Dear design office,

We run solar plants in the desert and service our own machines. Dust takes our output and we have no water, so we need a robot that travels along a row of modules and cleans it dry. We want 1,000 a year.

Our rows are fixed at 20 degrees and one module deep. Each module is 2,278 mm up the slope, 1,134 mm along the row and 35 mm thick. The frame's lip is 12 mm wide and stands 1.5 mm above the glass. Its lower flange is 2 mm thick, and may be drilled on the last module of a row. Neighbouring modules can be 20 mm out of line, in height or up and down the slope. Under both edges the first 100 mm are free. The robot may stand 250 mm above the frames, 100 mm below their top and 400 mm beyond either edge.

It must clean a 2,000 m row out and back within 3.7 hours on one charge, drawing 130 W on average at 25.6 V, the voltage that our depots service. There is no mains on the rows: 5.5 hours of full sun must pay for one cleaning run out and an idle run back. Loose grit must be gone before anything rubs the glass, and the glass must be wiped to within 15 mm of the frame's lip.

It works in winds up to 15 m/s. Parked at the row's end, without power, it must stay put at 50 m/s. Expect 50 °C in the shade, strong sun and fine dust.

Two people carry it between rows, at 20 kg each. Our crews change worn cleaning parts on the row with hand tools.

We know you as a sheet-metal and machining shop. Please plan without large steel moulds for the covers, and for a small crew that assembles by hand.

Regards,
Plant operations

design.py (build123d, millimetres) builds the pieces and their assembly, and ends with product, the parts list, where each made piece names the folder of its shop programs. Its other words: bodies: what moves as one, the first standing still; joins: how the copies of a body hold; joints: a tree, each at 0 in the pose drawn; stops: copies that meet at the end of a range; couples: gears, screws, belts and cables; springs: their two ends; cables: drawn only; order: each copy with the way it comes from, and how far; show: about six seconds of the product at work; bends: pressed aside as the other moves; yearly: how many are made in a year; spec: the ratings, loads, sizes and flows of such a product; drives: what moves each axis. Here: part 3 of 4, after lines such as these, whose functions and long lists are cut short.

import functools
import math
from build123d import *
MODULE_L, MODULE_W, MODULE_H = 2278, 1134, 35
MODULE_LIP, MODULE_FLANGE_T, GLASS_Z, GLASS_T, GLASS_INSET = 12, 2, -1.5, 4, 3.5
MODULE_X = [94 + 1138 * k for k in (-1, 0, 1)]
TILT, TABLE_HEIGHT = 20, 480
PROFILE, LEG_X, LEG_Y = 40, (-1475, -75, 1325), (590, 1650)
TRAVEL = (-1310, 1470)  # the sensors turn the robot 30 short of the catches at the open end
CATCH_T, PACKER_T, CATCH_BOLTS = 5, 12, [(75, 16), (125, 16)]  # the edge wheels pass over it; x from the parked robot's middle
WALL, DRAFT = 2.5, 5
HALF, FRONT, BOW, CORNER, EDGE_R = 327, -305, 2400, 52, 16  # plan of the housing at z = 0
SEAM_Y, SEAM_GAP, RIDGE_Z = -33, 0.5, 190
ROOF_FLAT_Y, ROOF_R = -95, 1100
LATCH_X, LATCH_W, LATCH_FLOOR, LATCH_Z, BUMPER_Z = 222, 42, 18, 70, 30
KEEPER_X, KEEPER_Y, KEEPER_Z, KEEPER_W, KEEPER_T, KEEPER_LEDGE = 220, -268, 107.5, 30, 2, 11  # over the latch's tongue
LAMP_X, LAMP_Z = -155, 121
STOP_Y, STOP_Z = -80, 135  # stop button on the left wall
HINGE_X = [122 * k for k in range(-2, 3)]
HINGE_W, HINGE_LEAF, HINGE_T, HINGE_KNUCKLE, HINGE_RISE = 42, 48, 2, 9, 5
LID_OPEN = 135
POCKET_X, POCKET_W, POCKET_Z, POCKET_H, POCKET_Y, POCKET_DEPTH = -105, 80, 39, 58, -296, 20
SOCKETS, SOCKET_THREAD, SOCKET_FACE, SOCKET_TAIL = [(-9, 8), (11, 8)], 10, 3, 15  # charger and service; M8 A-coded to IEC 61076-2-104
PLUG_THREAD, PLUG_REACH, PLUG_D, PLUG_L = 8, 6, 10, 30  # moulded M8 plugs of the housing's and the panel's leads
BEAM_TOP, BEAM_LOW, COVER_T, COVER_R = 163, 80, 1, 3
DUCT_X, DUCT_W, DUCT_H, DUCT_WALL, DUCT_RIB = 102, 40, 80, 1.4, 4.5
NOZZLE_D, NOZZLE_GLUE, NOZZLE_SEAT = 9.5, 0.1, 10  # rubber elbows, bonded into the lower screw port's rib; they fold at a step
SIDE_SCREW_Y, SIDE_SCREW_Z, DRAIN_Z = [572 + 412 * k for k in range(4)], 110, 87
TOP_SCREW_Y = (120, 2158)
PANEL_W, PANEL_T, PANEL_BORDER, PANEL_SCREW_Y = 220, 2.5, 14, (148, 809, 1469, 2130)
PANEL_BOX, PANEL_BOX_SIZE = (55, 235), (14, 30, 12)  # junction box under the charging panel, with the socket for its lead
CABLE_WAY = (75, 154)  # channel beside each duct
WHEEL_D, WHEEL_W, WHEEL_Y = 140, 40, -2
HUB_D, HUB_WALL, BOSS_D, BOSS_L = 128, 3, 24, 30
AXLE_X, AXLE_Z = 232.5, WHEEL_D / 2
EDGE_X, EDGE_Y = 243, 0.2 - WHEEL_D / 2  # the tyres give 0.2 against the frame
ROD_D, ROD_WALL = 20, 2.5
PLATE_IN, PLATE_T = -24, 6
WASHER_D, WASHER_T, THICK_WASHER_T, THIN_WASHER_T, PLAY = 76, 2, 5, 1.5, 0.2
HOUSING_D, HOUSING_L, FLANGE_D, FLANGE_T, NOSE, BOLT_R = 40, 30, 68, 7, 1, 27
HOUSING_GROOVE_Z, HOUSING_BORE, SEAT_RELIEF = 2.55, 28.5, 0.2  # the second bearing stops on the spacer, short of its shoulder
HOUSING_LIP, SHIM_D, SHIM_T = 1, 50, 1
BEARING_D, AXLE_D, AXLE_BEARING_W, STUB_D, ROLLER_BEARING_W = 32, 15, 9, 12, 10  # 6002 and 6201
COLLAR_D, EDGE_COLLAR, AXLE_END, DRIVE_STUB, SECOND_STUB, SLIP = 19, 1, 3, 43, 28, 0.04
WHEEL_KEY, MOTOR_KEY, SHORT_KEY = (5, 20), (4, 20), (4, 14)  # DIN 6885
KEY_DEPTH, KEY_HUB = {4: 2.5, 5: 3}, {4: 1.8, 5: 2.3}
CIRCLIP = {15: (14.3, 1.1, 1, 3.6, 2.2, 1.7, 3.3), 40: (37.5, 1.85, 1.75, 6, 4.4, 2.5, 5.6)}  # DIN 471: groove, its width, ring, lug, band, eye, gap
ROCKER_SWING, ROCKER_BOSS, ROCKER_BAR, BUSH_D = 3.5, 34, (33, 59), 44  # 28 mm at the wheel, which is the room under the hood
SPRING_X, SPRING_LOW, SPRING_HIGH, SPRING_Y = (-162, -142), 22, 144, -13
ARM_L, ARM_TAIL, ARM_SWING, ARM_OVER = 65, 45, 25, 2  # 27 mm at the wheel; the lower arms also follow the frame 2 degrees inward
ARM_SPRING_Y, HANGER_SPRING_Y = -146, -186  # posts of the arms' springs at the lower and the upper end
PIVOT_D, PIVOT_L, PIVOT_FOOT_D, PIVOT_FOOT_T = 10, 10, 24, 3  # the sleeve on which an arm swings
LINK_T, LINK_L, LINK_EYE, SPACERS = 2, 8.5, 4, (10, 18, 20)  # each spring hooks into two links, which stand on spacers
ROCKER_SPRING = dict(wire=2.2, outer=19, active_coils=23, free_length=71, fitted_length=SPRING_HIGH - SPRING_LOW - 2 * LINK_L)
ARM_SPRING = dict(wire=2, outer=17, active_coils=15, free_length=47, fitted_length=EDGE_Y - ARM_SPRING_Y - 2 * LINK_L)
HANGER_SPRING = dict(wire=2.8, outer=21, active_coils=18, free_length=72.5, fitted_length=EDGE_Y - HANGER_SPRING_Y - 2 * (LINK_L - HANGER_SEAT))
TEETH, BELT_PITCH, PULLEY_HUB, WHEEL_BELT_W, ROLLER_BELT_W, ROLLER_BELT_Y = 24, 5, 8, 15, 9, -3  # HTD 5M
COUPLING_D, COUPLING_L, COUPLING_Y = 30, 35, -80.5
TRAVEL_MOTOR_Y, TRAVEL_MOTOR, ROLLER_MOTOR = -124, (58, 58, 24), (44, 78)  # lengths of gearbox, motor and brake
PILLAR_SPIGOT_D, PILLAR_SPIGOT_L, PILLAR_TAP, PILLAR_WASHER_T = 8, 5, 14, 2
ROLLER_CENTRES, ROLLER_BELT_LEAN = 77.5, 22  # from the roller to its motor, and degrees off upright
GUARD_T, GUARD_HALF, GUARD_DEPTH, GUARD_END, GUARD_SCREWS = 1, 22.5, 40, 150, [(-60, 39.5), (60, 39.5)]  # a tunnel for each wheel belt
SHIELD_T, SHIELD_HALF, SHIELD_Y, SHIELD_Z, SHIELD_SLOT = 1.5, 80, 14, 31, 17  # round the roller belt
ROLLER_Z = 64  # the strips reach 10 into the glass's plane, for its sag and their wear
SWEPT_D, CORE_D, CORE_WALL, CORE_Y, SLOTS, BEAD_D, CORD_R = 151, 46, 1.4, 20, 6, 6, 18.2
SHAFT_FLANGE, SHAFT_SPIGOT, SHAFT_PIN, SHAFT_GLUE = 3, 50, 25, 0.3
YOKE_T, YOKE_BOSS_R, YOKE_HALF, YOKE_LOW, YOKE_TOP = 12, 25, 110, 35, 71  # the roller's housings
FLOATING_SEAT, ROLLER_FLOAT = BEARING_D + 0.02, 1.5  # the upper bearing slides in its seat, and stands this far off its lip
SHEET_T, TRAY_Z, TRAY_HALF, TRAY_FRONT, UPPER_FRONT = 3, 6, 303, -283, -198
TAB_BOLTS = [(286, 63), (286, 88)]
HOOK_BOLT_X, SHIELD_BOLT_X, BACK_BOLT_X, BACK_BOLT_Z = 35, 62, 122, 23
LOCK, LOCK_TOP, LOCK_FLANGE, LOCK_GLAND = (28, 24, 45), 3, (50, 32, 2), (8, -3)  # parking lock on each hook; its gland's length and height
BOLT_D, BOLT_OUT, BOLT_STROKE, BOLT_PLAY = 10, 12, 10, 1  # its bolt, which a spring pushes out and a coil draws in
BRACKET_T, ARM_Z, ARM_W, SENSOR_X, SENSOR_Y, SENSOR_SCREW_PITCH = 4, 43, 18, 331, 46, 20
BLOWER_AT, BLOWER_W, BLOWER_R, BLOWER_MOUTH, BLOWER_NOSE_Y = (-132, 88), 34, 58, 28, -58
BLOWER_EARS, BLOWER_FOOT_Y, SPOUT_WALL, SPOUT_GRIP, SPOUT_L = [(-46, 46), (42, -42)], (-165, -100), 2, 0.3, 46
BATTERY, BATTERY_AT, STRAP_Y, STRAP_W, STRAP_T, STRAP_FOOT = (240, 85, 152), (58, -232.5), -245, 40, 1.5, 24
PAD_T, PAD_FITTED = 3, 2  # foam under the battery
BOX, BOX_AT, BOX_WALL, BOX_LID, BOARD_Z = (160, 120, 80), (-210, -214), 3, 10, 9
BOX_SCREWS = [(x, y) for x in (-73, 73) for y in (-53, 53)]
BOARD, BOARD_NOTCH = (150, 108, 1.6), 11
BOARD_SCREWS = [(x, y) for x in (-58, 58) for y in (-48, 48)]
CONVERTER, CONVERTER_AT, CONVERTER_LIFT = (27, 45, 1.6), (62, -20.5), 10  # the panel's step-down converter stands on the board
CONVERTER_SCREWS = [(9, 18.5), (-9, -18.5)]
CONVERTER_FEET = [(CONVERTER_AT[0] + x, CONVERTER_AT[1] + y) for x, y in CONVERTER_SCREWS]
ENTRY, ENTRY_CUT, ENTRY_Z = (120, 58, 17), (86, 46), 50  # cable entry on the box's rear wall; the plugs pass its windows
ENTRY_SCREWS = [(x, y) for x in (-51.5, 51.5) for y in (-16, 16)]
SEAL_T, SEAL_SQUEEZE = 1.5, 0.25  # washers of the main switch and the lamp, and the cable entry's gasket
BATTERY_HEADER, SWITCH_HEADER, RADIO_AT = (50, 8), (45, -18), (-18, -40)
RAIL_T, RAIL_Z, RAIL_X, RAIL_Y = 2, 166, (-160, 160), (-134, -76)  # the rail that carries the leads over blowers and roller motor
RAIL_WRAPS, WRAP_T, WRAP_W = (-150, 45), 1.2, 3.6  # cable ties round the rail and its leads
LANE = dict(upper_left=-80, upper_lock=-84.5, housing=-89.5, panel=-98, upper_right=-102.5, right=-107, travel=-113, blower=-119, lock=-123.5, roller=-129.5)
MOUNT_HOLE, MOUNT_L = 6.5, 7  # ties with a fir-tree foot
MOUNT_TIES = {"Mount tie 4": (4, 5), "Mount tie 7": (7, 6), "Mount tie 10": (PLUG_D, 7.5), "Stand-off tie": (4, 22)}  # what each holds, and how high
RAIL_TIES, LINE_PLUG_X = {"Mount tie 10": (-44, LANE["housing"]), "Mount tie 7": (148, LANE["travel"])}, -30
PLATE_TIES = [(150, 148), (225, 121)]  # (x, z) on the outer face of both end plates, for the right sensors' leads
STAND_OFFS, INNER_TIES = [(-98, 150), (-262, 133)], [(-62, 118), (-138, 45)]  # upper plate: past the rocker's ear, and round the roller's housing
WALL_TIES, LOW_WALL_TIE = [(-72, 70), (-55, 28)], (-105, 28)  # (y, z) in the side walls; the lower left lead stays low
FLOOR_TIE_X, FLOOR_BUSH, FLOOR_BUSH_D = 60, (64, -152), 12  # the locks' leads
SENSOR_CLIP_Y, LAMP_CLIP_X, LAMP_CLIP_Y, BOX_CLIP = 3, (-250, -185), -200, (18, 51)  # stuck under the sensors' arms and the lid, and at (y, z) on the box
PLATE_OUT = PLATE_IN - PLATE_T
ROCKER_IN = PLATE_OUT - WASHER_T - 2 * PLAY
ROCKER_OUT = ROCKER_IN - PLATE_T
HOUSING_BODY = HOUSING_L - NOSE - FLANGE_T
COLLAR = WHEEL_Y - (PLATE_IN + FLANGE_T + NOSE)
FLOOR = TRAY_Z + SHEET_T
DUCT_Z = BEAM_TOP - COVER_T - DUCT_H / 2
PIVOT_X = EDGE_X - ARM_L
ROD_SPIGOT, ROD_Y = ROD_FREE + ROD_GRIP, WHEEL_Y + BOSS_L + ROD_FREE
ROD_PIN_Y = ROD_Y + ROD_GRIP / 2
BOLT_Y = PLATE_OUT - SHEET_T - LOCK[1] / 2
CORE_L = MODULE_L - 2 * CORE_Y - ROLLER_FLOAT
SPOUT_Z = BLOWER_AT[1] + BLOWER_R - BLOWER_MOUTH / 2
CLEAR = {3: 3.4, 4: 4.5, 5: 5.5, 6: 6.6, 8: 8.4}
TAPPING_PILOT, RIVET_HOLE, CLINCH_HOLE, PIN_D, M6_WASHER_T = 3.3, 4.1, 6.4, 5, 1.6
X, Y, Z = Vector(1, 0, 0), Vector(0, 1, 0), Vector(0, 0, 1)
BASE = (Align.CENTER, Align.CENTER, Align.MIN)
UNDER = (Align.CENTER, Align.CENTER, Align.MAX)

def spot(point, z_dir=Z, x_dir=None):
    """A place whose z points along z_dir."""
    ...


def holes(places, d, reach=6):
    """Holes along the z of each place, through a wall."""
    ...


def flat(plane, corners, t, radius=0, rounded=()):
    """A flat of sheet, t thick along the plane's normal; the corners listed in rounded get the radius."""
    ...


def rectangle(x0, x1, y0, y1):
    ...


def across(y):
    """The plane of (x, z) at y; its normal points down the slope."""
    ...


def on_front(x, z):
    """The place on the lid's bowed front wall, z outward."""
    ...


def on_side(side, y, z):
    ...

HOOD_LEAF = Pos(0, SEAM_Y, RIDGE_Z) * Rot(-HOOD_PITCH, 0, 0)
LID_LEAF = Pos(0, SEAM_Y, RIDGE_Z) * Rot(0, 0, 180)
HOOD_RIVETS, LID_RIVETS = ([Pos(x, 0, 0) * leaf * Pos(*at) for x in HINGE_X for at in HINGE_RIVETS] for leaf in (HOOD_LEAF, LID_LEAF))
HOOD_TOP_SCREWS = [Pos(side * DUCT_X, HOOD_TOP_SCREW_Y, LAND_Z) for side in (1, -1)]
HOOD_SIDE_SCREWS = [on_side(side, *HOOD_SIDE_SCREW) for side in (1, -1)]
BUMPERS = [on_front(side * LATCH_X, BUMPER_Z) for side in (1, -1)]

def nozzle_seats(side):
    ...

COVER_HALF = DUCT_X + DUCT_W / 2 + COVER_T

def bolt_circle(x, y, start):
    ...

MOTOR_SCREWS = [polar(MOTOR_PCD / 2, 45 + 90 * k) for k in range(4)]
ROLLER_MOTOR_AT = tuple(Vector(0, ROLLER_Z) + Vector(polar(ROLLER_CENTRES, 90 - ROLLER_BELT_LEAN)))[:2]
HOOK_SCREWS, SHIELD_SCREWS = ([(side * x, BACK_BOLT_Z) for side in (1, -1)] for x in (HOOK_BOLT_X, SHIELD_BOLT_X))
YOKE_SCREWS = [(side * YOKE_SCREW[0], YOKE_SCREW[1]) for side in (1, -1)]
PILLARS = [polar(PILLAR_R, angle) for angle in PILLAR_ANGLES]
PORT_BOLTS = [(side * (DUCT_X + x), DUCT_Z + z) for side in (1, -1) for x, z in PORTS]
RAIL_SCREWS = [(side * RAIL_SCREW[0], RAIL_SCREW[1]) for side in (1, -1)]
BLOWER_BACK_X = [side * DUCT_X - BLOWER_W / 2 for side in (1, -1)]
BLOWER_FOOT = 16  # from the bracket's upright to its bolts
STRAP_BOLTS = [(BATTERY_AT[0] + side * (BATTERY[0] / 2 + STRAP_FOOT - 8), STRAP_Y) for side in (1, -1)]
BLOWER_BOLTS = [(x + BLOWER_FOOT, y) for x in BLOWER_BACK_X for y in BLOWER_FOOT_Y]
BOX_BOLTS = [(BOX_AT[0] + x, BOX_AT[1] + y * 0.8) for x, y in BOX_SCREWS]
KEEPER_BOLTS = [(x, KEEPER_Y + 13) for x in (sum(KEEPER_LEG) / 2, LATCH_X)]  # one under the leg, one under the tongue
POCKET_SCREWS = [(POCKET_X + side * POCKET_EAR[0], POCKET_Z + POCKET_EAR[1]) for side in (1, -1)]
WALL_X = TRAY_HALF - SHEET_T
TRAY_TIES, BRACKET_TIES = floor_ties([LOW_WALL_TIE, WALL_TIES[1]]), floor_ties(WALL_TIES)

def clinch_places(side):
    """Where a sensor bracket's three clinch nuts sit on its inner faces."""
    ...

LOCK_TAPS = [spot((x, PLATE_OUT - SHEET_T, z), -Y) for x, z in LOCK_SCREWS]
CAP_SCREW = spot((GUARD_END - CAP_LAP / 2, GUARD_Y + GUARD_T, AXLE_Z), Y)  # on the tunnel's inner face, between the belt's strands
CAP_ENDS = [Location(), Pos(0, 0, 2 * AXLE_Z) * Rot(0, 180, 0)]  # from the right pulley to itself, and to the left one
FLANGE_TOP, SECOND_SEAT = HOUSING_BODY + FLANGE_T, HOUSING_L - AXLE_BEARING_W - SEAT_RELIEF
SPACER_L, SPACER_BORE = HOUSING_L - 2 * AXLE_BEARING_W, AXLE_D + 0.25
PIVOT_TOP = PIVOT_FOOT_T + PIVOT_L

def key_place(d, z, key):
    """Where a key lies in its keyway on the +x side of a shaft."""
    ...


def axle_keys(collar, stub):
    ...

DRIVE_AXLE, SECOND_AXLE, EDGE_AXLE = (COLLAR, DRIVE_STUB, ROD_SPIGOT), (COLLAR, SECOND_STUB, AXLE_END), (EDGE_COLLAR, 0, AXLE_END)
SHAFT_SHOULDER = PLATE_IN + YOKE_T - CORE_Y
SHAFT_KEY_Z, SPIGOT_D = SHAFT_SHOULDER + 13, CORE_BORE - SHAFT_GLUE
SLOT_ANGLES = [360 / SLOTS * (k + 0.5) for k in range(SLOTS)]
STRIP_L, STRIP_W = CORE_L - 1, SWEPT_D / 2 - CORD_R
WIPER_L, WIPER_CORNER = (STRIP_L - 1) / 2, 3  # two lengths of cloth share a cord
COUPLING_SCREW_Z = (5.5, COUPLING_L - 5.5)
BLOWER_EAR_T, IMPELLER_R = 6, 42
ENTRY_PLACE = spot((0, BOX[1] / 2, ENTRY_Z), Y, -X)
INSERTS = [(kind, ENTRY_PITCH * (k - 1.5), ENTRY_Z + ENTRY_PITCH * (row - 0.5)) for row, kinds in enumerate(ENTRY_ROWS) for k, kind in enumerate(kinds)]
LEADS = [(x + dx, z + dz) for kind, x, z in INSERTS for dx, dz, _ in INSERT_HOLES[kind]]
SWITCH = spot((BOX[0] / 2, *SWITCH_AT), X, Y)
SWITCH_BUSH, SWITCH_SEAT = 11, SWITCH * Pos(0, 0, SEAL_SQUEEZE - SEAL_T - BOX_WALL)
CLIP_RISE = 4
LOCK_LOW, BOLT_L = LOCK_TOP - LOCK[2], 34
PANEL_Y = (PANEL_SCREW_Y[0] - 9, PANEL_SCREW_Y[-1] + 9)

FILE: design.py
PANEL_SOCKET = spot((PANEL_BOX[0], PANEL_BOX[1] - PANEL_BOX_SIZE[1] / 2, -PANEL_BOX_SIZE[2] / 2), -Y)


def make_panel_back():
    with BuildPart() as back:
        flat(Plane.XY, rectangle(-PANEL_W / 2, PANEL_W / 2, *PANEL_Y), PANEL_T, 4, range(4))
        holes([(side * DUCT_X, y) for side in (1, -1) for y in PANEL_SCREW_Y], CLEAR[4])
        with Locations(PANEL_BOX):
            Box(*PANEL_BOX_SIZE, align=UNDER)
        holes([PANEL_SOCKET], PLUG_THREAD, PLUG_REACH + 1)
    return back.part


def make_panel_cells():
    x = PANEL_W / 2 - PANEL_BORDER
    with BuildPart() as cells:
        flat(Plane.XY.offset(PANEL_T), rectangle(-x, x, PANEL_Y[0] + PANEL_BORDER, PANEL_Y[1] - PANEL_BORDER), 0.8)
    return cells.part


def make_module_frame():
    with BuildPart() as frame:
        Box(MODULE_W, MODULE_L, MODULE_H, align=UNDER)
        for inset, top, depth in ((MODULE_LIP, 0, 7), (2, GLASS_Z, GLASS_T), (2, -7, MODULE_H - 7 - MODULE_FLANGE_T), (30, -7, MODULE_H)):
            with Locations((0, 0, top)):
                Box(MODULE_W - 2 * inset, MODULE_L - 2 * inset, depth, align=UNDER, mode=Mode.SUBTRACT)
        for at, way, middle in ((TRAVEL[1], 1, MODULE_X[-1]), (TRAVEL[0], -1, MODULE_X[0])):
            holes([(at + way * x - middle, end * (MODULE_L / 2 - y), -MODULE_H) for x, y in CATCH_BOLTS for end in (1, -1)], CLEAR[6], 3)
    return frame.part


def make_module_glass():
    with BuildPart() as glass:
        with Locations((0, 0, GLASS_Z)):
            Box(MODULE_W - 2 * GLASS_INSET, MODULE_L - 2 * GLASS_INSET, GLASS_T, align=UNDER)
    return glass.part


TABLE = Pos(0, 0, TABLE_HEIGHT) * Rot(TILT, 0, 0)


def make_table_stand():
    """Drawn on the floor, not in the table's frame."""
    tilt, row = math.radians(TILT), MODULE_X[-1] - MODULE_X[0] + MODULE_W
    with BuildPart() as stand:
        for y in LEG_Y:
            up = (y - (MODULE_H + PROFILE / 2) * math.sin(tilt)) / math.cos(tilt)
            with Locations(TABLE * Pos(MODULE_X[1], up, -MODULE_H)):
                Box(row, PROFILE + 20, PROFILE, align=UNDER)
            with Locations(*[(x, y) for x in LEG_X]):
                Box(PROFILE, PROFILE, (TABLE * Pos(0, up, -MODULE_H - PROFILE / 2)).position.Z, align=BASE)
            with Locations((LEG_X[1], y)):
                Box(LEG_X[-1] - LEG_X[0], PROFILE, PROFILE, align=BASE)
        with Locations(*[(x, sum(LEG_Y) / 2) for x in LEG_X]):
            Box(PROFILE, LEG_Y[1] - LEG_Y[0], PROFILE, align=BASE)
    return stand.part


# ---------------------------------------------------------------- layout and order of assembly

PLACED, ORDER, JOINS, JOINTS, STOPS, COUPLES, SPRINGS = {}, [], [], [], [], [], []
HALF_TURN = Pos(0, MODULE_L, 0) * Rot(0, 0, 180)  # from the lower end to the upper
OVER = Rot(180, 0, 0)


def point(at):
    return [round(v, 3) for v in (TABLE * Pos(Vector(at))).position]


def heading(way):
    return [round(v, 6) for v in Vector(way).normalized().rotate(Axis.X, TILT)]


def up(z):
    return Pos(0, 0, z)


def copies(name, piece):
    return [place * piece for _, place in PLACED[name]]


class Bench:
    """A group that is built aside, step by step. For the upper end, all places are mirrored."""

    def __init__(self, name, body="frame", upper=False):
        self.name, self.body, self.upper, self.steps = name, body, upper, []

    def plane(self, place):
        plane = Plane(place)
        if self.upper:
            origin, x_dir, z_dir = (Vector(v.X, -v.Y, v.Z) for v in (plane.origin, plane.x_dir, plane.z_dir))
            return Plane(origin + Y * MODULE_L, x_dir, z_dir)
        return plane

    def place(self, piece, place, body=None):
        PLACED.setdefault(piece, []).append((body or self.body, TABLE * self.plane(place).location))
        return f"{piece}-{len(PLACED[piece])}"

    def step(self, names, place, way=Z, travel=30, onward=(), **words):
        """The copies come in along way, which is given in the axes of place; onward lists their further moves outward, in the table's axes."""
        plane = self.plane(place)
        way = heading(plane.from_local_coords(way) - plane.origin)
        move = {"path": [[travel * v for v in way], *[[move.length * v for v in heading(move)] for move in onward]]} if onward else {"from": way, "travel": travel}
        self.steps.append({"put": list(names), **move, **words})

    def fit(self, piece, *places, body=None, way=Z, travel=30, **words):
        names, first = [], len(self.steps)
        for place in places:
            names.append(self.place(piece, place, body))
            self.step(names[-1:], place, way, travel, **words)
            alike = [step for step in self.steps[first:-1] if {**step, "put": None} == {**self.steps[-1], "put": None}]
            if alike:
                alike[0]["put"] += self.steps.pop()["put"]
        return names

    def bolt(self, d, length, grip, *places, onward=()):
        """Screws through a stack, with lock nuts behind it."""
        self.fit(f"Screw M{d}x{length}", *places)
        self.fit(f"Lock nut M{d}", *[place * up(-grip) * OVER for place in places], travel=length - grip + 2, onward=onward)

    def clip(self, d, shaft, place, body, way):
        JOINS.append([self.fit(f"Circlip {d}", place, body=body, way=way, travel=70)[0], shaft, "snap"])

    def clinch(self, sheet, *places):
        JOINS.extend([nut, sheet, "press"] for nut in self.fit("Clinch nut M5", *places, travel=5))

    def ties(self, sheet, *places, piece="Mount tie 4"):
        names = self.fit(piece, *places, travel=MOUNT_L + 2)
        JOINS.extend([tie, sheet, "press"] for tie in names)
        return names

    def take(self, group, place, way=Z, travel=60, onward=()):
        ORDER.append({"group": group.name, "steps": group.steps})
        self.step([f"@{group.name}"], place, way, travel, onward)

    def hinge(self, name, on, place, **words):
        plane = self.plane(place)
        axis = -plane.z_dir if self.upper else plane.z_dir
        JOINTS.append({"name": name, "type": "hinge", "on": on, "moves": name, "at": point(plane.origin), "axis": heading(axis), **words})

    def anchor(self, foot, toward, spacer, screw, body=None, washer=0):
        """A link on a spacer that stands on foot; its eye points along toward."""
        place = spot(foot.position, Plane(foot).z_dir, toward)
        self.fit(f"Spacer {spacer}", place, body=body)
        self.fit("Spring link", place * Pos(LINK_L, 0, spacer + LINK_T / 2), body=body)
        if washer:
            self.fit("Washer M5", place * up(spacer + LINK_T), body=body)
        self.fit(f"Screw M5x{screw}", place * up(spacer + LINK_T + washer), body=body)

    def spring(self, piece, place, length, moving, way):
        """A tension spring from a link on the frame to a link on the moving body."""
        plane = self.plane(place)
        SPRINGS.append({"copy": self.fit(piece, place, way=way)[0], "from": ["frame", point(plane.origin)], "to": [moving, point(plane.origin + plane.z_dir * length)]})


def bearing(bench, size, place, turning, seat, way):
    """Presses a bearing into its seat, or with no seat named slides it in, and gives the name of its inner ring."""
    outer, inner = bench.place(f"Bearing {size} outer ring", place), bench.place(f"Bearing {size} inner ring", place, turning)
    bench.step([outer, inner], place, way, 15)
    if seat:
        JOINS.append([outer, seat, "press"])
    return inner


def axle_unit(turning, carrier, upper, housing, shaft, piece, sizes):
    """A housing with its two bearings and their spacer, and a live axle with its keys."""
    unit = Bench(f"{'upper ' * upper}{turning} unit" if turning == "drive axle" else f"{turning} unit", carrier, upper)
    seat, = unit.fit("Axle housing", housing)
    rings = [bearing(unit, 6002, housing, turning, seat, -Z)]
    unit.fit("Bearing spacer", housing * up(AXLE_BEARING_W), body=turning)
    rings.append(bearing(unit, 6002, housing * up(AXLE_BEARING_W + SPACER_L), turning, seat, Z))
    name, = unit.fit(piece, shaft, body=turning, travel=80)
    JOINS.extend([ring, name, "press"] for ring in rings)
    unit.clip(AXLE_D, name, shaft * up(-HOUSING_L - CIRCLIP[AXLE_D][2]), turning, -Z)
    for d, z, key in axle_keys(*sizes[:2]):
        unit.fit(f"Key {key[0]}x{key[1]}", shaft * key_place(d, z, key), body=turning, travel=10)
    return unit, seat, name


def wheel(bench, turning, axle_name, shaft, collar, tyre):
    """Slides a wheel onto its axle, and gives the name of its tyre."""
    place = shaft * up(collar)
    moulding = Bench(f"{tyre} {len(PLACED.get(tyre, [])) + 1} on its hub".lower(), turning, bench.upper)
    hub, name = moulding.fit("Wheel hub", place) + moulding.fit(tyre, place, travel=50)
    JOINS.append([name, hub, "overmould"])
    bench.take(moulding, place, travel=80)
    bench.clip(AXLE_D, axle_name, place * up(BOSS_L), turning, Z)
    return name


def set_screw(bench, place, turning, depth):
    """Runs a pulley's set screw down onto the key, at depth from the axis."""
    bench.fit("Set screw M5x5", place * spot((depth + 5, 0, PULLEY_HUB / 2), X), body=turning, travel=12)


def pulley(bench, piece, place, turning, depth):
    name, = bench.fit(piece, place, body=turning, travel=50)
    set_screw(bench, place, turning, depth)
    return name


def keep(bench, washer, seat, housing, body):
    """A washer, the shim pack and a circlip on the end of an axle housing."""
    groove = HOUSING_GROOVE_Z + CIRCLIP[HOUSING_D][1]
    bench.fit(washer, housing * up(groove + SHIM_T), body=body, way=-Z, travel=70)
    bench.fit("Shim pack", housing * up(groove), body=body, way=-Z, travel=70)
    bench.clip(HOUSING_D, seat, housing * up(groove - CIRCLIP[HOUSING_D][2]), body, -Z)


def flange_screws(housing):
    return [housing * Pos(x, y, FLANGE_TOP) for x, y in bolt_circle(0, 0, 0)]


def along_y(x, y, z, way=1):
    return spot((x, y, z), way * Y, Z)

def plate_place(upper, y):
    """A flat piece whose inner face lies at y; it keeps its hand at both ends."""
    return across(MODULE_L - y + PLATE_T if upper else y).location


def key_top(d, key):
    return d / 2 - KEY_DEPTH[key[0]] + key[0]


RUNNING_TYRES, EDGE_TYRES, ROD_AXLES = [], {}, []
STUB_KEY_TOP = key_top(STUB_D, MOTOR_KEY)
DRIVE_SHAFT = along_y(AXLE_X, WHEEL_Y - COLLAR, AXLE_Z)
SECOND_HOUSING = along_y(-AXLE_X, ROCKER_OUT + HOUSING_BODY, AXLE_Z, -1)
SECOND_SHAFT = SECOND_HOUSING * OVER
ROLLER_END = along_y(0, CORE_Y, ROLLER_Z)


def pillar_screws(bench, y, way):
    places = [along_y(AXLE_X + x, y, AXLE_Z + z, way) for x, z in PILLARS]
    bench.fit("Thick washer M5", *places)
    bench.fit("Screw M5x12", *[place * up(PILLAR_WASHER_T) for place in places])


def in_line(pair):
    """Places of two ties on an end plate's outer face, turned so that their lead runs straight."""
    (x0, z0), (x1, z1) = pair
    return [spot((x, PLATE_OUT, z), -Y, (x1 - x0, 0, z1 - z0)) for x, z in pair]


def end_unit(upper):
    """An end plate with its rocker and its two running wheels."""
    end = "upper" if upper else "lower"
    rocker, second = f"{end} rocker", f"{end} second wheel"
    bench, plain = Bench(f"{end} end", upper=upper), Bench("")
    plate = plain.place(f"{end.title()} end plate", plate_place(upper, PLATE_IN))
    bench.step([plate], Location())
    JOINS.extend([bush, plate, "snap"] for bush in bench.fit("Snap bush", *[along_y(side * CABLE_WAY[0], PLATE_OUT, CABLE_WAY[1], -1) for side in (1, -1)]))
    bench.ties(plate, *in_line(PLATE_TIES))
    if upper:
        bench.ties(plate, *in_line(STAND_OFFS), piece="Stand-off tie")
        bench.ties(plate, *[along_y(x, PLATE_IN, z) for x, z in INNER_TIES])

    pivot = along_y(AXLE_X, PLATE_IN - HOUSING_BODY, AXLE_Z)
    unit, pivot_seat, drive_axle = axle_unit("drive axle", "frame", upper, pivot, DRIVE_SHAFT, "Drive axle", DRIVE_AXLE)
    ROD_AXLES.append(drive_axle)
    bench.take(unit, pivot, travel=80)
    bench.fit("Screw M5x12", *flange_screws(pivot))
    bench.fit("Guide washer", along_y(AXLE_X, PLATE_OUT, AXLE_Z, -1), travel=70)

    lever = Bench(rocker + " with its axle", rocker, upper)
    bar = plain.place("Rocker", plate_place(upper, ROCKER_IN), rocker)
    lever.step([bar], Location())
    JOINS.append([lever.fit("Bush 40", along_y(AXLE_X, ROCKER_IN, AXLE_Z, -1))[0], bar, "press"])
    housing, shaft = SECOND_HOUSING, SECOND_SHAFT
    unit, seat, second_axle = axle_unit(second, rocker, upper, housing, shaft, "Second axle", SECOND_AXLE)
    lever.take(unit, housing, travel=80)
    lever.fit("Screw M5x12", *flange_screws(housing))
    lever.fit("Guide washer", along_y(-AXLE_X, ROCKER_IN, AXLE_Z), travel=70)
    bench.take(lever, pivot, -Z, 100)
    keep(bench, "Guide washer", pivot_seat, pivot, "frame")
    keep(bench, "Guide washer", seat, housing, rocker)
    for x in SPRING_X[:1] if upper else SPRING_X:  # the lower end is the heavier
        bench.anchor(along_y(x, PLATE_IN, SPRING_LOW), Z, SPACERS[0], 20)
        bench.anchor(along_y(x, ROCKER_IN, SPRING_HIGH), -Z, SPACERS[1], 25, rocker)
        bench.spring("Rocker spring", spot((x, SPRING_Y, SPRING_LOW + LINK_L), Z, Y), ROCKER_SPRING["fitted_length"], rocker, X)

    if not upper:
        bench.fit("Motor pillar", *[along_y(AXLE_X + x, PLATE_OUT, AXLE_Z + z, -1) for x, z in PILLARS])
        pillar_screws(bench, PLATE_IN, 1)
    for turning, name, place in ((second, second_axle, shaft), ("drive axle", drive_axle, DRIVE_SHAFT)):
        RUNNING_TYRES.append(wheel(bench, turning, name, place, COLLAR, "Running tyre"))

    bench.hinge(rocker, "frame", pivot, range=[0, ROCKER_SWING])
    bench.hinge(second, rocker, shaft)
    STOPS.append({"joint": rocker, "at": 0, "between": [seat, plate]})
    return bench


def belt_middle(width):
    return PULLEY_HUB + 2.5 + width / 2


def wheel_belt(robot):
    """The belt is looped over its two loose pulleys, and the three slide onto the axles together; the second housing then tensions it."""
    end = "upper" if robot.upper else "lower"
    stub = up(-HOUSING_L - AXLE_END - belt_middle(WHEEL_BELT_W) - WHEEL_BELT_W / 2 - 2.5)
    seats = {f"{end} second wheel": SECOND_SHAFT * stub, "drive axle": DRIVE_SHAFT * stub}
    bench = Bench(f"{end} belt on its pulleys", f"{end} rocker", robot.upper)
    pulleys = [bench.fit("Wheel pulley", place, body=turning)[0] for turning, place in seats.items()]
    belt, = bench.fit("Wheel belt", spot((SECOND_SHAFT * stub * up(belt_middle(WHEEL_BELT_W))).position, Y, X), in_place="wound")
    robot.take(bench, DRIVE_SHAFT, -Z, 80)
    for turning, place in seats.items():
        set_screw(robot, place, turning, STUB_KEY_TOP)
    COUPLES.append({"follows": f"{end} second wheel", "drive": "drive axle", "between": pulleys, "belt": belt})


def belt_guard(robot, turn, rocker):
    bench = Bench(f"{rocker}'s belt guard", rocker)
    bench.clinch(bench.fit("Belt guard", turn)[0], *[turn * end * CAP_SCREW for end in CAP_ENDS])
    robot.take(bench, turn, -Y)
    robot.fit("Screw M4x6", *[turn * along_y(x, ROCKER_OUT - GUARD_T, z, -1) for x, z in GUARD_SCREWS], body=rocker)
    robot.fit("Pulley cap", *[turn * end for end in CAP_ENDS], body=rocker, way=-Y, travel=100)
    robot.fit("Screw M5x8", *[turn * end * CAP_SCREW * up(-2 * GUARD_T) * OVER for end in CAP_ENDS], body=rocker)


def roller_unit():
    """The roller with its belt and both its housings, as it goes in from below."""
    bench = Bench("wiper roller", "roller")
    core, = bench.fit("Roller core", ROLLER_END)
    strips = []
    for k, angle in enumerate(SLOT_ANGLES):
        place = ROLLER_END * Rot(0, 0, angle) * Pos(CORD_R, 0, (CORE_L - STRIP_L) / 2)
        if k % 3 == 1:
            strips += bench.fit("Flipper", place, travel=CORE_L)
        else:
            sewn = Bench(f"corded wiper {k + 1}", "roller")
            cord, = sewn.fit("Wiper cord", place)
            cloths = sewn.fit("Wiper", place, way=-Z, travel=WIPER_L + 10) + sewn.fit("Wiper", place * up(STRIP_L - WIPER_L), travel=WIPER_L + 10)
            JOINS.extend([cloth, cord, "sew"] for cloth in cloths)
            bench.take(sewn, place, travel=CORE_L)
            strips += cloths
    for turn, housing, stand_off in ((HALF_TURN, "Upper roller housing", ROLLER_FLOAT), (Location(), "Roller housing", 0)):
        end = turn * ROLLER_END * up(stand_off)
        shaft, = bench.fit("Roller shaft", end, way=-Z, travel=SHAFT_SPIGOT + 10)
        JOINS.append([shaft, core, "glue"])  # gap-filling epoxy on the lands takes the belt's bending moment; the pin takes the torque
        JOINS.append([bench.fit("Spring pin 5x50", end * spot((50 / 2, 0, SHAFT_PIN), X), travel=55)[0], shaft, "press"])
        if not stand_off:
            bench.fit("Key 5x20", end * key_place(AXLE_D, SHAFT_KEY_Z, WHEEL_KEY), travel=10)
            driven = pulley(bench, "Roller pulley", along_y(0, ROLLER_BELT_Y + belt_middle(ROLLER_BELT_W), ROLLER_Z, -1), "roller", key_top(AXLE_D, WHEEL_KEY))
            # The belt hangs slack here; it is looped over the motor's pulley while the roller stands YOKE_LIFT high.
            belt, = bench.fit("Roller belt", spot((0, ROLLER_BELT_Y, ROLLER_Z), Y, Z.rotate(Axis.Y, ROLLER_BELT_LEAN)), body="frame", in_place="wound")
        unit = Bench(f"{housing.lower()} with its bearing")
        seat, = unit.fit(housing, turn * spot((0, PLATE_IN, 0), Y, -X))
        JOINS.append([bearing(unit, 6201, end * up(SHAFT_SHOULDER - ROLLER_BEARING_W), "roller", None if stand_off else seat, Z), shaft, "press"])
        bench.take(unit, end, -Z, 20)
    bench.hinge("roller", "frame", ROLLER_END)
    return bench, strips, driven, belt


def gear_motor(bench, piece, place, turning, clock=0):
    """Screws a gear motor to the far side of a plate, and gives its fixed and its moving part."""
    parts = [bench.place(piece, place), bench.place(f"{piece} shaft", spot(place.position, Y, Z) * Rot(0, 0, clock), turning)]
    bench.step(parts, place, -Z, 45)
    bench.fit("Screw M5x12", *[place * Pos(x, y, PLATE_T) for x, y in MOTOR_SCREWS], travel=15)
    return parts


def edge_wheels(bench, floor):
    """Each rides on a sprung arm. The lower pair presses on the frame; the upper pair stands on its stops and carries the robot."""
    end, spring, sizes, post_y = ("upper", "Hanger spring", HANGER_SPRING, HANGER_SPRING_Y) if bench.upper else ("lower", "Arm spring", ARM_SPRING, ARM_SPRING_Y)
    for side, hand in ((1, "right"), (-1, "left")):
        turning, carrier = f"{end} {hand} edge wheel", f"{end} {hand} edge arm"
        pivot = spot((side * PIVOT_X, EDGE_Y, FLOOR), Z, side * X)
        under = pivot * up(THICK_WASHER_T + PLAY)
        housing = under * Pos(ARM_L, 0, PLATE_T - HOUSING_BODY)
        shaft = housing * OVER
        arm = Bench(f"{carrier} with its axle", carrier, bench.upper)
        lever, = arm.fit("Edge arm", under)
        JOINS.append([arm.fit("Bush 10", under)[0], lever, "press"])
        unit, seat, name = axle_unit(turning, carrier, bench.upper, housing, shaft, "Edge axle", EDGE_AXLE)
        arm.take(unit, housing, travel=80)
        arm.fit("Screw M5x12", *flange_screws(housing))
        arm.fit("Keeper washer", under * Pos(ARM_L, 0, -THICK_WASHER_T), way=-Z, travel=70)
        bench.fit("Pivot sleeve", pivot)
        bench.fit("Screw M6x25", pivot * up(-SHEET_T) * OVER)
        bench.fit("Pivot washer", pivot * up(PIVOT_FOOT_T))
        bench.take(arm, pivot, travel=80)
        bench.fit("Thin pivot washer", under * up(PLATE_T))
        bench.fit("Large washer M6", pivot * up(PIVOT_TOP))
        bench.fit("Lock nut M6", pivot * up(PIVOT_TOP + M6_WASHER_T))
        keep(bench, "Guide washer", seat, housing, carrier)
        post = Pos(side * (PIVOT_X - ARM_TAIL), post_y, FLOOR)
        bench.anchor(under * Pos(-ARM_TAIL, 0, PLATE_T), -Y, SPACERS[0], 20, carrier, washer=1)
        bench.fit("Large washer M5", post)
        bench.anchor(post * up(1), Y, SPACERS[2], 35)
        bench.fit("Lock nut M5", post * up(-SHEET_T) * OVER)
        bench.spring(spring, post * spot((0, (EDGE_Y - post_y - sizes["fitted_length"]) / 2, 1 + SPACERS[2] + LINK_T / 2), Y, Z), sizes["fitted_length"], carrier, X)
        bench.hinge(carrier, "frame", pivot * OVER if side > 0 else pivot, range=[0, ARM_SWING])
        STOPS.extend({"joint": carrier, "at": at, "between": [seat, floor]} for at in ([0, ARM_SWING] if bench.upper else [ARM_SWING]))
        EDGE_TYRES[turning] = wheel(bench, turning, name, shaft, EDGE_COLLAR, "Edge tyre")
        bench.hinge(turning, carrier, shaft)


def fix_tray(robot, turn, floor, ties):
    """Bolts a tray and the sensor brackets to an end plate."""
    for side, hand in ((1, "Right"), (-1, "Left")):
        unit = Bench(f"sensor {len(PLACED.get('Row-end sensor', [])) + 1} on its bracket")
        bracket, = unit.fit(f"{hand} sensor bracket", turn)
        unit.clinch(bracket, *[turn * place for place in clinch_places(side)])
        unit.fit("Row-end sensor", turn * Pos(side * SENSOR_X, SENSOR_Y, ARM_Z), way=-Z)
        unit.fit("Screw M3x8", *[turn * Pos(side * SENSOR_X, SENSOR_Y + k * SENSOR_SCREW_PITCH / 2, ARM_Z + BRACKET_T) for k in (1, -1)])
        JOINS.append([unit.fit("Cable clip", turn * spot((side * SENSOR_X, SENSOR_CLIP_Y, ARM_Z), -Z, Y), travel=10)[0], bracket, "glue"])
        robot.take(unit, turn, side * X)
    outside = PLATE_OUT - SHEET_T
    robot.fit("Screw M5x16", *[turn * along_y(side * x, outside, z, -1) for side in (1, -1) for x, z in TAB_BOLTS])
    axes = Plane(turn)
    for side in (1, -1):
        robot.bolt(5, 16, SHEET_T + PLATE_T, turn * along_y(side * BACK_BOLT_X, PLATE_IN, BACK_BOLT_Z), onward=[axes.x_dir * -side * 50, axes.y_dir * -100])
    robot.ties(floor, *[turn * place for place in ties])


def parking_lock(robot, turn, name):
    """Screws a lock to its hook, and gives its case and its bolt."""
    parts = [robot.place("Parking lock", turn), robot.place("Parking lock bolt", turn, name)]
    robot.step(parts, turn, -Y, onward=[-Z * 60])
    robot.fit("Screw M4x6", *[turn * place * up(LOCK_FLANGE[2]) for place in LOCK_TAPS])
    JOINTS.append({"name": name, "type": "slide", "on": "frame", "moves": name, "at": point((turn * Pos(0, BOLT_Y, LOCK_LOW)).position), "axis": heading(Z),
                   "range": [0, BOLT_STROKE]})
    return parts


def dock_catch(site, turn, hook, at):
    """Bolts a catch under the frame of the module at a row's end, from below; it stops the robot at this travel."""
    parked = Pos(at, 0, -MODULE_H)
    site.fit("Catch packer", parked * up(-PACKER_T / 2) * turn, way=-Plane(turn).z_dir)
    catch, = site.fit("Dock catch", parked * up(-PACKER_T - CATCH_T / 2) * turn, way=-Plane(turn).z_dir)
    heads = [parked * Pos((turn * Pos(x, y)).position) * up(-PACKER_T - CATCH_T) * OVER for x, y in CATCH_BOLTS]
    site.bolt(6, 30, CATCH_T + PACKER_T + MODULE_FLANGE_T, *heads, onward=[Plane(turn).y_dir * 60, -Z * 60])
    STOPS.append({"joint": "travel", "at": at, "between": [hook, catch]})


def duct_unit(side, hand):
    bench = Bench(f"{hand.lower()} duct with its nozzles")
    place = Pos(side * DUCT_X, PLATE_IN, DUCT_Z)
    duct, = bench.fit(f"{hand} air duct", place)
    JOINS.extend([nozzle, duct, "glue"] for nozzle in bench.fit("Air nozzle", *[place * seat for seat in nozzle_seats(side)], way=-Z, travel=NOZZLE_SEAT + 5))
    return bench


BOX_PLACE = Pos(*BOX_AT, FLOOR)
POCKET = spot((POCKET_X, POCKET_Y, POCKET_Z), Y, -X)
SOCKET_SEATS = [spot((POCKET_X + x, POCKET_Y + POCKET_DEPTH - WALL, POCKET_Z + y), -Y, X) for x, y in SOCKETS]
LINE_PLUG = spot((LINE_PLUG_X, LANE["housing"], RAIL_Z + RAIL_T + MOUNT_TIES["Mount tie 10"][1]), X)
HOOD_CLIP = HOOD_LEAF * Pos(-10, 14, -WALL) * OVER
LID_CLIPS = [LID_LEAF * Pos(x, 17, -WALL) * OVER for x in (100, 225)]
LAMP_CLIP_TURN = math.degrees(math.asin((ROOF_FLAT_Y - LAMP_CLIP_Y) / (ROOF_R - WALL)))
LAMP_CLIPS = [Pos(x, ROOF_FLAT_Y, RIDGE_Z - ROOF_R) * Rot(LAMP_CLIP_TURN, 0, 0) * up(ROOF_R - WALL) * OVER for x in LAMP_CLIP_X]
POCKET_CLIP = BOX_PLACE * spot((BOX[0] / 2, *BOX_CLIP), X, Y)
CONVERTER_PLACE = BOX_PLACE * Pos(*CONVERTER_AT, BOARD_Z + BOARD[2] + CONVERTER_LIFT)


def control_box():
    bench = Bench("control box")
    box, = bench.fit("Control box", BOX_PLACE)
    JOINS.append([bench.fit("Cable clip", POCKET_CLIP, travel=10)[0], box, "glue"])
    boards, feet = Bench("control board with its converter"), [BOX_PLACE * Pos(x, y, BOARD_Z) for x, y in CONVERTER_FEET]
    boards.fit("Control board", BOX_PLACE * up(BOARD_Z))
    boards.fit("Standoff", *[foot * up(BOARD[2]) for foot in feet])
    boards.fit("Screw M3x6", *[foot * OVER for foot in feet])
    boards.fit("Panel converter", CONVERTER_PLACE)
    boards.fit("Screw M3x6", *[CONVERTER_PLACE * Pos(x, y, CONVERTER[2]) for x, y in CONVERTER_SCREWS])
    bench.take(boards, BOX_PLACE, travel=BOX[2])
    bench.fit("Screw M3x6", *[BOX_PLACE * Pos(x, y, BOARD_Z + BOARD[2]) for x, y in BOARD_SCREWS])
    switch = Bench("main switch with its washer")
    switch.fit("Main switch", BOX_PLACE * SWITCH_SEAT)
    switch.fit("Sealing washer", BOX_PLACE * SWITCH_SEAT)
    bench.take(switch, BOX_PLACE * SWITCH, -Z, 32, [Z * 30])
    bench.fit("Wide sealing washer", BOX_PLACE * SWITCH)
    bench.fit("Panel nut M12", BOX_PLACE * SWITCH * up(SEAL_T - SEAL_SQUEEZE))
    bench.fit("Entry gasket", BOX_PLACE * ENTRY_PLACE)
    bench.fit("Cable entry", BOX_PLACE * ENTRY_PLACE)
    bench.bolt(5, 30, ENTRY[2] + BOX_WALL, *[BOX_PLACE * ENTRY_PLACE * Pos(x, y, ENTRY[2]) for x, y in ENTRY_SCREWS], onward=[Z * BOX[2]])
    return bench


ANTENNA = BOX_PLACE * Pos(*RADIO_AT, BOX[2] + BOX_LID - BOX_WALL)


def cable_rail(robot):
    bench = Bench("cable rail with its ties")
    rail, = bench.fit("Cable rail", Location())
    ties = {piece: bench.ties(rail, Pos(x, y, RAIL_Z + RAIL_T), piece=piece)[0] for piece, (x, y) in RAIL_TIES.items()}
    robot.take(bench, Location())
    robot.fit("Screw M5x8", *[along_y(x, PLATE_OUT - RAIL_T, z, -1) for x, z in RAIL_SCREWS])
    return rail, ties["Mount tie 10"]


def close_box(robot, rail, socket_tie):
    """All leads are laid and plugged in through the open windows, those for the housing and the panel as far as their plugs. Then the box is shut for good."""
    JOINS.append([robot.fit("Line socket", LINE_PLUG)[0], socket_tie, "tie"])
    JOINS.extend([tie, rail, "tie"] for tie in robot.fit("Cable tie", *[Pos(x, 0, 0) for x in RAIL_WRAPS], in_place="tied"))
    for kind, x, z in INSERTS:
        place = BOX_PLACE * spot((x, BOX[1] / 2 + SEAL_T - SEAL_SQUEEZE, z), Y, -X)
        JOINS.append([robot.fit(f"Entry insert {kind}", place, way=-Z, travel=ENTRY[2] + 5, onward=[Z * BOX[2]])[0], "Cable entry-1", "press"])
    bench = Bench("box lid with its antenna")
    lid, = bench.fit("Control box lid", BOX_PLACE * up(BOX[2]))
    JOINS.append([bench.fit("Antenna", ANTENNA, way=-Z)[0], lid, "glue"])
    robot.take(bench, BOX_PLACE, travel=120)
    robot.fit("Screw M4x16", *[BOX_PLACE * Pos(x, y, BOX[2] + BOX_LID) for x, y in BOX_SCREWS])


def housing_unit():
    """The lower hood with the hinged lid, and what the lid carries."""
    lid, hood_with_lid = Bench("lid with its fittings", "lid"), Bench("housing")
    shell, = lid.fit("Lid", Location())
    lamp, stop, latch = on_front(LAMP_X, LAMP_Z), on_side(-1, STOP_Y, STOP_Z), on_front(LATCH_X, LATCH_Z)
    button = [lid.place("Stop button head", stop, "stop button"), lid.place("Stop button", stop)]
    lock = [lid.place("Latch spindle", latch, "latch"), lid.place("Latch body", latch)]
    lid.fit("Sealing washer", lamp)
    lid.fit("Lamp", lamp * up(SEAL_T - SEAL_SQUEEZE))
    lid.step(button, stop, travel=60)
    lid.step(lock, latch)
    for nut, place in (("Panel nut M12", lamp), ("Panel nut M22", stop), ("Panel nut M10", latch)):
        lid.fit(nut, place * up(-WALL) * OVER, travel=50)
    # "press": the contact block locks on with its lever, and a screw holds the tongue on its square
    JOINS.append([lid.fit("Stop button contacts", stop, way=-Z)[0], button[1], "press"])
    JOINS.append([lid.fit("Latch tongue", latch, body="latch", way=-Z)[0], lock[0], "press"])
    lid.fit("Screw M4x6", *BUMPERS)
    lid.fit("Bumper", *[place * up(-WALL) * OVER for place in BUMPERS])
    JOINS.extend([clip, shell, "glue"] for clip in lid.fit("Cable clip", *LID_CLIPS, *LAMP_CLIPS, travel=10))
    fixed, = hood_with_lid.fit("Lower hood", Location())
    JOINS.append([hood_with_lid.fit("Cable clip", HOOD_CLIP, travel=10)[0], fixed, "glue"])
    leaves = []
    for x in HINGE_X:
        ridge = Pos(x, SEAM_Y, RIDGE_Z)
        leaves = [hood_with_lid.place("Hinge hood leaf", ridge), hood_with_lid.place("Hinge lid leaf", ridge, "lid")]
        hood_with_lid.step(leaves + [hood_with_lid.place("Hinge pin", ridge * spot((0, 0, HINGE_RISE), X))], ridge)
    hood_with_lid.fit("Backing washer", *[place * up(-WALL) * OVER for place in HOOD_RIVETS], travel=10)
    JOINS.extend([rivet, fixed, "stake"] for rivet in hood_with_lid.fit("Rivet", *[place * up(HINGE_T) for place in HOOD_RIVETS]))
    hood_with_lid.take(lid, Location(), -Y)
    hood_with_lid.fit("Backing washer", *[place * up(-WALL) * OVER for place in LID_RIVETS], body="lid", travel=10)
    JOINS.extend([rivet, shell, "stake"] for rivet in hood_with_lid.fit("Rivet", *[place * up(HINGE_T) for place in LID_RIVETS], body="lid"))
    lid.hinge("lid", "frame", spot((0, SEAM_Y, RIDGE_Z + HINGE_RISE), -X), range=[0, LID_OPEN], after={"latch": 90}, holds_by=leaves)
    lid.hinge("latch", "lid", latch, range=[0, 90], holds_by=lock)
    JOINTS.append({"name": "stop button", "type": "slide", "on": "lid", "moves": "stop button", "at": point(stop.position), "axis": heading(-Plane(stop).z_dir),
                   "range": [0, 5], "holds_by": button})
    return hood_with_lid

def lay_out():
    robot, here = Bench("robot"), Location()
    lower, upper = end_unit(False), end_unit(True)
    roller, strips, driven, belt = roller_unit()

    half_tooth = 180 / TEETH  # the roller belt has an odd number of teeth
    roller_motor = gear_motor(lower, "Roller motor", spot((ROLLER_MOTOR_AT[0], PLATE_OUT, ROLLER_MOTOR_AT[1]), Y, -X), "roller motor shaft", half_tooth)
    motor_pulley = along_y(ROLLER_MOTOR_AT[0], ROLLER_BELT_Y - belt_middle(ROLLER_BELT_W), ROLLER_MOTOR_AT[1]) * Rot(0, 0, half_tooth)
    driving = pulley(lower, "Motor pulley", motor_pulley, "roller motor shaft", STUB_KEY_TOP)
    lower.hinge("roller motor shaft", "frame", motor_pulley)
    robot.take(lower, here)
    for side, hand in ((1, "Right"), (-1, "Left")):
        robot.take(duct_unit(side, hand), here, Y)
    robot.fit("Screw M8x25", *[along_y(x, PLATE_OUT, z, -1) for x, z in PORT_BOLTS])
    rod = along_y(AXLE_X, ROD_Y, AXLE_Z)
    robot.fit("Drive rod", rod, body="drive axle", travel=50)
    robot.take(upper, here, Y)
    robot.fit("Screw M8x25", *[along_y(x, MODULE_L - PLATE_OUT, z) for x, z in PORT_BOLTS])
    pins = robot.fit("Spring pin 5x20", *[Pos(AXLE_X, y, AXLE_Z + ROD_D / 2) for y in (ROD_PIN_Y, MODULE_L - ROD_PIN_Y)], body="drive axle")
    JOINS.extend([pin, name, "press"] for pin, name in zip(pins, ROD_AXLES))
    robot.hinge("drive axle", "frame", DRIVE_SHAFT)
    for robot.upper in (True, False):
        wheel_belt(robot)
    belt_guard(robot, here, "lower rocker")
    belt_guard(robot, HALF_TURN, "upper rocker")

    robot.take(roller, here, -Z, 2 * SWEPT_D)
    ears = [turn * along_y(x, PLATE_IN + YOKE_T, z) for turn in (here, HALF_TURN) for x, z in YOKE_SCREWS]
    robot.fit("Large washer M6", *ears, travel=5, onward=[-Z * 80])
    robot.fit("Screw M6x20", *[place * up(M6_WASHER_T) for place in ears])
    COUPLES.append({"follows": "roller motor shaft", "drive": "roller", "between": [driving, driven], "belt": belt})
    robot.fit("Belt shield", here, way=-Z, travel=BEAM_TOP)
    robot.fit("Screw M5x8", *[along_y(x, PLATE_IN + SHIELD_T, z) for x, z in SHIELD_SCREWS])
    hooks = robot.fit("Hook", here, HALF_TURN, way=-Z, travel=80)
    robot.fit("Screw M5x8", *[turn * along_y(x, PLATE_OUT - SHEET_T, z, -1) for turn in (here, HALF_TURN) for x, z in HOOK_SCREWS])

    top = Bench("upper edge wheels", upper=True)
    bracket = robot.place("Edge bracket", HALF_TURN)
    top.step([bracket], here)
    edge_wheels(top, bracket)
    robot.take(top, here, -Z, 120)
    fix_tray(robot, HALF_TURN, bracket, BRACKET_TIES)

    tray = Bench("tray with the lower edge wheels")
    floor, = tray.fit("Tray", here)
    JOINS.append([tray.fit("Floor bush", Pos(*FLOOR_BUSH, FLOOR))[0], floor, "snap"])
    edge_wheels(tray, floor)
    pocket = Bench("pocket with its sockets")
    pocket.fit("Contact pocket", POCKET)
    for piece, seat in zip(("Charging socket", "Service socket"), SOCKET_SEATS):
        pocket.fit(piece, seat)
    pocket.fit("Socket nut", *[seat * up(-WALL) * OVER for seat in SOCKET_SEATS])
    pocket.fit("Socket cap", *[seat * up(SOCKET_FACE) for seat in SOCKET_SEATS])
    tray.take(pocket, here, -Y)
    tray.fit("Tapping screw", *[along_y(x, TRAY_FRONT + SHEET_T, z) for x, z in POCKET_SCREWS])
    robot.take(tray, here, -Y, 150)
    fix_tray(robot, here, floor, TRAY_TIES)
    locks = {name: parking_lock(robot, turn, name) for turn, name in ((here, "lower lock"), (HALF_TURN, "upper lock"))}

    coupling = along_y(AXLE_X, COUPLING_Y, AXLE_Z, -1)
    robot.fit("Coupling", coupling, body="drive axle")
    drive = Bench("travel motor on its bracket")
    drive.fit("Motor bracket", across(TRAVEL_MOTOR_Y + PLATE_T).location * Pos(AXLE_X, AXLE_Z))
    travel_motor = gear_motor(drive, "Travel motor", along_y(AXLE_X, TRAVEL_MOTOR_Y, AXLE_Z), "drive axle")
    robot.take(drive, here, -Y, 14, [Z * 120])
    pillar_screws(robot, TRAVEL_MOTOR_Y, -1)
    robot.fit("Set screw M5x5", *[coupling * spot((STUB_KEY_TOP + 5, 0, z), X) for z in COUPLING_SCREW_Z], body="drive axle")
    robot.fit("Latch keeper", here, way=X, travel=120)
    robot.bolt(4, 12, SHEET_T + KEEPER_T, *[Pos(x, y, TRAY_Z) * OVER for x, y in KEEPER_BOLTS], onward=[-X * 100, Z * 120])

    spouts = robot.fit("Air spout", *[spot((side * DUCT_X, PLATE_IN, SPOUT_Z), -Y, X) for side in (1, -1)], travel=10)
    blowers = {}
    for hand, x, spout in zip(("right", "left"), BLOWER_BACK_X, spouts):
        name, place = f"{hand} blower", spot((x, *BLOWER_AT), X, Y)
        unit = Bench(f"{name} on its bracket")
        unit.clinch(unit.fit("Blower bracket", Pos(x, 0, 0))[0], *[Pos(x + BLOWER_FOOT, y, FLOOR + SHEET_T) for y in BLOWER_FOOT_Y])
        blowers[name] = [unit.place("Blower casing", place), unit.place("Blower impeller", place, name)]
        unit.step(blowers[name], place)
        unit.bolt(4, 16, BLOWER_EAR_T + SHEET_T, *[place * Pos(*ear, BLOWER_EAR_T) for ear in BLOWER_EARS])
        robot.take(unit, here, -Y, 15, [Z * 150])
        robot.hinge(name, "frame", place)
        JOINS.append([spout, blowers[name][0], "press"])
    robot.fit("Screw M5x10", *[Pos(x, y, TRAY_Z) * OVER for x, y in BLOWER_BOLTS])
    robot.take(control_box(), here, Z, 120)
    robot.fit("Screw M4x10", *[Pos(x, y, TRAY_Z) * OVER for x, y in BOX_BOLTS])
    rail, socket_tie = cable_rail(robot)
    JOINS.append([robot.fit("Battery pad", Pos(*BATTERY_AT, FLOOR))[0], floor, "glue"])
    robot.fit("Battery", Pos(*BATTERY_AT, FLOOR + PAD_FITTED), travel=BATTERY[2])
    robot.fit("Battery strap", Pos(BATTERY_AT[0], STRAP_Y, FLOOR), travel=BATTERY[2])
    robot.bolt(5, 12, STRAP_T + SHEET_T, *[Pos(x, y, FLOOR + STRAP_T) for x, y in STRAP_BOLTS])
    close_box(robot, rail, socket_tie)

    cover, = robot.fit("Beam cover", here, travel=90)
    robot.fit("Tapping screw", *[spot((side * COVER_HALF, y, SIDE_SCREW_Z), side * X) for side in (1, -1) for y in SIDE_SCREW_Y],
              *[Pos(side * DUCT_X, y, BEAM_TOP) for side in (1, -1) for y in TOP_SCREW_Y])
    plugged = Bench("panel with its plug")  # its lead is drawn up through the cover and plugged in before the panel is laid down
    panel = [plugged.place(piece, up(BEAM_TOP)) for piece in ("Charging panel cells", "Charging panel back")]
    plugged.step(panel, here)
    plugged.fit("Panel plug", up(BEAM_TOP) * PANEL_SOCKET, travel=10)
    robot.take(plugged, here)
    JOINS.append([*panel, "glue"])  # the panel is bought as one laminate
    JOINS.append([panel[1], cover, "glue"])  # beads of MS polymer round its edge and down its middle keep the wind from under it
    robot.fit("Tapping screw", *[Pos(side * DUCT_X, y, BEAM_TOP + PANEL_T) for side in (1, -1) for y in PANEL_SCREW_Y])
    robot.fit("Upper hood", HALF_TURN, travel=200)
    robot.fit("Line plug", LINE_PLUG, travel=10, onward=[Z * 30])  # on the housing's lead
    robot.take(housing_unit(), here, -Y, 12, [Z * 200])
    robot.fit("Tapping screw", *[turn * place for turn in (here, HALF_TURN) for place in HOOD_TOP_SCREWS])
    robot.fit("Screw M5x10", *[turn * place for turn in (here, HALF_TURN) for place in HOOD_SIDE_SCREWS])

    site = Bench("site", "table")
    table = [site.place("Table stand", TABLE.inverse())]
    table += [site.place(piece, Pos(x, MODULE_L / 2, 0)) for piece in ("Module frame", "Module glass") for x in MODULE_X]
    site.step(table, here)
    for turn, hook in zip((here, Pos(0, MODULE_L, 0) * OVER), hooks):
        dock_catch(site, turn, hook, TRAVEL[1])
    site.take(robot, here, -X, 2 * HALF + 100 - TRAVEL[0])
    for turn, hook in zip((here * Rot(0, 180, 0), HALF_TURN), hooks):  # at the open end, once the robot is on the row
        dock_catch(site, turn, hook, TRAVEL[0])
    ORDER.extend(site.steps)
    return strips, table[1:], travel_motor, roller_motor, blowers, locks


STRIPS, MODULES, TRAVEL_DRIVE, ROLLER_DRIVE, BLOWERS, LOCKS = lay_out()
UNLOCKED = dict.fromkeys(LOCKS, BOLT_STROKE)
JOINTS.insert(0, {"name": "travel", "type": "slide", "on": "table", "moves": "frame", "at": point((0, 0, 0)), "axis": [1, 0, 0], "range": list(TRAVEL), "after": UNLOCKED})
FEED = math.pi * WHEEL_D / 360  # travel for each degree of the drive axle
ROLLING = {"drive": "drive axle", "friction": True, "planet": True}  # the wheels ride on the robot and roll along the frames, which stand still
COUPLES.insert(0, {"follows": "travel", "ratio": FEED, "between": ["Module frame-2", RUNNING_TYRES[1]], **ROLLING})
COUPLES += [{"follows": name, "ratio": -1, "between": [tyre, "Module frame-2"], **ROLLING} for name, tyre in EDGE_TYRES.items()]


# ---------------------------------------------------------------- cables

RISER_Y, RISER_TOP, SHORT_RISER_Y = (-106, -113), 135, -122  # where the lower and the upper row of leads turn up, well clear of the belt guard
BLOWER_LEAD, SIDE_BY_SIDE = (-108, 95), 2.1
BOARD_TOP, RAIL_TOP, TIE_RISE = FLOOR + BOARD_Z + BOARD[2], RAIL_Z + RAIL_T, MOUNT_TIES["Mount tie 4"][1]


def run(body, d, *corners):
    """Points and directions along a cable, whose corners are rounded."""
    corners = [Vector(corner) for corner in corners]
    ways = [(b - a).normalized() for a, b in zip(corners, corners[1:])]
    marks = [(corners[0], ways[0])]
    for corner, before, after in zip(corners[1:], ways, ways[1:]):
        lead = 3.3 * d * math.tan(math.radians(before.get_angle(after)) / 2)
        marks += [(corner - before * lead, before), (corner + after * lead, after)]
    return [[body, point(at), heading(way)] for at, way in marks + [(corners[-1], ways[-1])]]


def cable(d, *corners, body="frame", finish="black rubber", then=()):
    return {"d": d, "finish": finish, "through": run(body, d, *corners) + list(then)}


def from_board(header, lead, riser):
    """From a plug on the board out through the cable entry, to y = riser."""
    x, y, z = BOX_AT[0] + LEADS[lead][0], BOX_AT[1] + header[1], FLOOR + LEADS[lead][1]
    return [(BOX_AT[0] + header[0], y, BOARD_TOP), (x, y, z), (x, riser, z)]


def on_rail(header, lead, riser, lane, d, to):
    """From the board up to a lane of the rail, and along it as far as x = to."""
    start, y, z = from_board(header, lead, riser), LANE[lane], RAIL_TOP + d / 2
    x = start[-1][0]
    return start + [(x, riser, RISER_TOP)] * (abs(y - riser) > 3) + [(x, y, z), (to, y, z)]


def into_channel(header, lead, lane, x):
    """Off the rail's rear edge and through a bush, into a duct's channel."""
    return [*on_rail(header, lead, RISER_Y[0], lane, 4, x), (x, RAIL_Y[1] + 16, RAIL_TOP + 2), (x, PLATE_OUT - 14, CABLE_WAY[1])]


def through(ties, rise, before, after):
    """The corners before and after two ties on an end plate."""
    return [(tie * Pos(x, 0, rise)).position for tie, x in zip(in_line(ties), (-before, after))]


def to_sensor(side, down=True):
    """Down and along the side wall, under the end plate's corner, and along the sensor's arm."""
    x, y, z, arm = side * (WALL_X - TIE_RISE), WALL_TIES[0][0], WALL_TIES[1][1], ARM_Z - CLIP_RISE
    return [(x, y, 100), (x, y, z)] * down + [(x, -22, z), (side * SENSOR_X, -14, arm), (side * SENSOR_X, SENSOR_Y - 16, arm)]


def to_right_sensor():
    return [*through(PLATE_TIES, TIE_RISE, 16, 10), (282, -40, 120), *to_sensor(1)]


def to_lock(side):
    """Through the tie under the floor, to the lock's gland."""
    z, gland = TRAY_Z - TIE_RISE, LOCK[0] / 2 + LOCK_GLAND[0]
    return [(side * x, BOLT_Y, z) for x, z in ((FLOOR_TIE_X + 24, z), (FLOOR_TIE_X - 14, z), (gland + 10, LOCK_GLAND[1]), (gland, LOCK_GLAND[1]))]


def at_upper_end(*corners):
    return [(x, MODULE_L - y, z) for x, y, z in corners]


def on_board(header, z):
    x, y = BOX_AT[0] + header[0], BOX_AT[1] + header[1]
    return [(x, y, z), (x, y, BOARD_TOP)]


def off_converter(header, rise):
    plug = (CONVERTER_PLACE * Pos(*header, CONVERTER[2])).position
    return [plug, plug + Z * rise]
